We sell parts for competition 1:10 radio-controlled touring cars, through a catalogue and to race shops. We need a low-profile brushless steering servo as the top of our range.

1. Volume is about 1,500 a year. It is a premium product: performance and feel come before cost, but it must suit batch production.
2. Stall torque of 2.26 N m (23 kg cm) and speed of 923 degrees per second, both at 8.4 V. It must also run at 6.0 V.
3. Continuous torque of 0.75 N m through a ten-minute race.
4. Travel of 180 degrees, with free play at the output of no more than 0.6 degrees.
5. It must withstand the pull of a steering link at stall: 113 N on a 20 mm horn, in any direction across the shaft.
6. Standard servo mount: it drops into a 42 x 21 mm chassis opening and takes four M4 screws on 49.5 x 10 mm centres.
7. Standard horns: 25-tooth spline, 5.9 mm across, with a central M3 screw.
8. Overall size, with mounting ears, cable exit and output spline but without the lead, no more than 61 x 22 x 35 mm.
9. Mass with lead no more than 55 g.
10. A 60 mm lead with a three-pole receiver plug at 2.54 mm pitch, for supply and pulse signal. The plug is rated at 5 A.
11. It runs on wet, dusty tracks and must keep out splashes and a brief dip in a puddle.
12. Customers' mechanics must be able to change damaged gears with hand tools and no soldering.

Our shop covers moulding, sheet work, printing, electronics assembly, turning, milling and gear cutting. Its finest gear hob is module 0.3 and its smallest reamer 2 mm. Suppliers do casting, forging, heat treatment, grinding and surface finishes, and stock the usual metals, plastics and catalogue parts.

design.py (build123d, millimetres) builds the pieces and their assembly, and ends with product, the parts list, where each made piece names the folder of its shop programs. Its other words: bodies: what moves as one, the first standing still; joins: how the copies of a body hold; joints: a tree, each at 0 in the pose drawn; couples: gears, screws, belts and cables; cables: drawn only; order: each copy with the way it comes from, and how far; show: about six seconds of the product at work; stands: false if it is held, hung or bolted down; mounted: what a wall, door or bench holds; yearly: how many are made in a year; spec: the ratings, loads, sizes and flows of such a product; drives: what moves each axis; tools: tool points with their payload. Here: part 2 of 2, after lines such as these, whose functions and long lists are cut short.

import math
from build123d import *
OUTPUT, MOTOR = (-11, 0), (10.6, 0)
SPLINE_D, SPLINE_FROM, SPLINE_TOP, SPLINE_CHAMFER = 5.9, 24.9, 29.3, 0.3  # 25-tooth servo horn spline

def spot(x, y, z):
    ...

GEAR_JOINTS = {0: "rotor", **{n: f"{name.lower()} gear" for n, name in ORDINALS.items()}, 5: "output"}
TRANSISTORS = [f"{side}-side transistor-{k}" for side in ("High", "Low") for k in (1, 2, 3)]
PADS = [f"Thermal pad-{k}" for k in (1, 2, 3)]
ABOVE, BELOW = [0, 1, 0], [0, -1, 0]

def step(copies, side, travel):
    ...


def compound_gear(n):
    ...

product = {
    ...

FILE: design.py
    "order": [
        {"put": ["Middle case-1"]},
        step(["First pin-1", "Gear pin-1", "Gear pin-2", "Main pin-1"], ABOVE, 12),
        {"group": "motor", "steps": [{"put": ["Motor-1", "Motor rotor-1"]}, step(["Motor pinion-1"], ABOVE, 4)]},
        step(["@motor"], BELOW, 20),
        step(["Motor screw-1", "Motor screw-2"], ABOVE, 6),
        # Teeth, pins and seals are greased as they go in.
        {"group": "output shaft", "steps": [{"put": ["Output gear-1"]}, step(["Bearing outer ring-1", "Bearing inner ring-1"], BELOW, 10)]},
        step(["@output shaft"], ABOVE, 20),
        *[entry for n in (1, 2, 4, 3) for entry in (compound_gear(n), step([f"@{GEAR_JOINTS[n]}"], ABOVE, 18))],
        step(["Bearing outer ring-2", "Bearing inner ring-2"], ABOVE, 10),  # an anvil backs the shaft through the open bay
        step(["Shaft seal-1"], ABOVE, 8),
        {"group": "magnet", "steps": [{"put": ["Magnet holder-1"]}, step(["Sensor magnet-1"], BELOW, 5)]},
        step(["@magnet"], BELOW, 12),
        step(["Upper case seal-1", *(f"Screw seal-{k}" for k in (1, 2, 3, 4))], ABOVE, 20),
        step(["Top cover-1"], ABOVE, 20),
        # The board comes with the lead soldered in and the grommet on it. Its pocket locates it, and its screw holds it, before the motor's pins are soldered.
        {"group": "board", "steps": [{"put": ["Control board-1"]}, step(TRANSISTORS, BELOW, 4), step(["Grommet-1"], BELOW, 6)]},
        step(["@board"], BELOW, 8),
        step(["Board screw-1"], BELOW, 8),
        step(["Lower case seal-1"], BELOW, 8),
        # The bottom cover slides freely along the lead and onto the grommet; the lead's contacts go into the plug's housing last.
        {"group": "bottom", "steps": [{"put": ["Bottom cover-1"]}, step(PADS, ABOVE, 6)]},
        step(["@bottom"], BELOW, 8),
        step([f"Case screw-{k}" for k in (1, 2, 3, 4)], BELOW, 20),
        step(["Plug-1"], [1, 0, 0], 10),
    ],
    "show": [
        {"move": {"output": 55}, "seconds": 1},
        {"move": {"output": -55}, "seconds": 1.5},
        {"move": {"output": 90}, "seconds": 1.3},
        {"move": {"output": -90}, "seconds": 1.4},
        {"move": {"output": 0}, "seconds": 0.8},
    ],
    "stands": False,
    "mounted": ["Top cover-1"],  # by four screws through its ears
    "spec": {"grams": 52, "volts": 8.4, "watts": 30, "mates": [["Output gear-1", "M3"]],
             "loads": [{"joint": "output", "newton_metres": 2.26}, {"on": "Output gear-1", "newtons": 113, "way": [1, 0, 0], "at": spot(*OUTPUT, SPLINE_TOP - 2)}]},
}
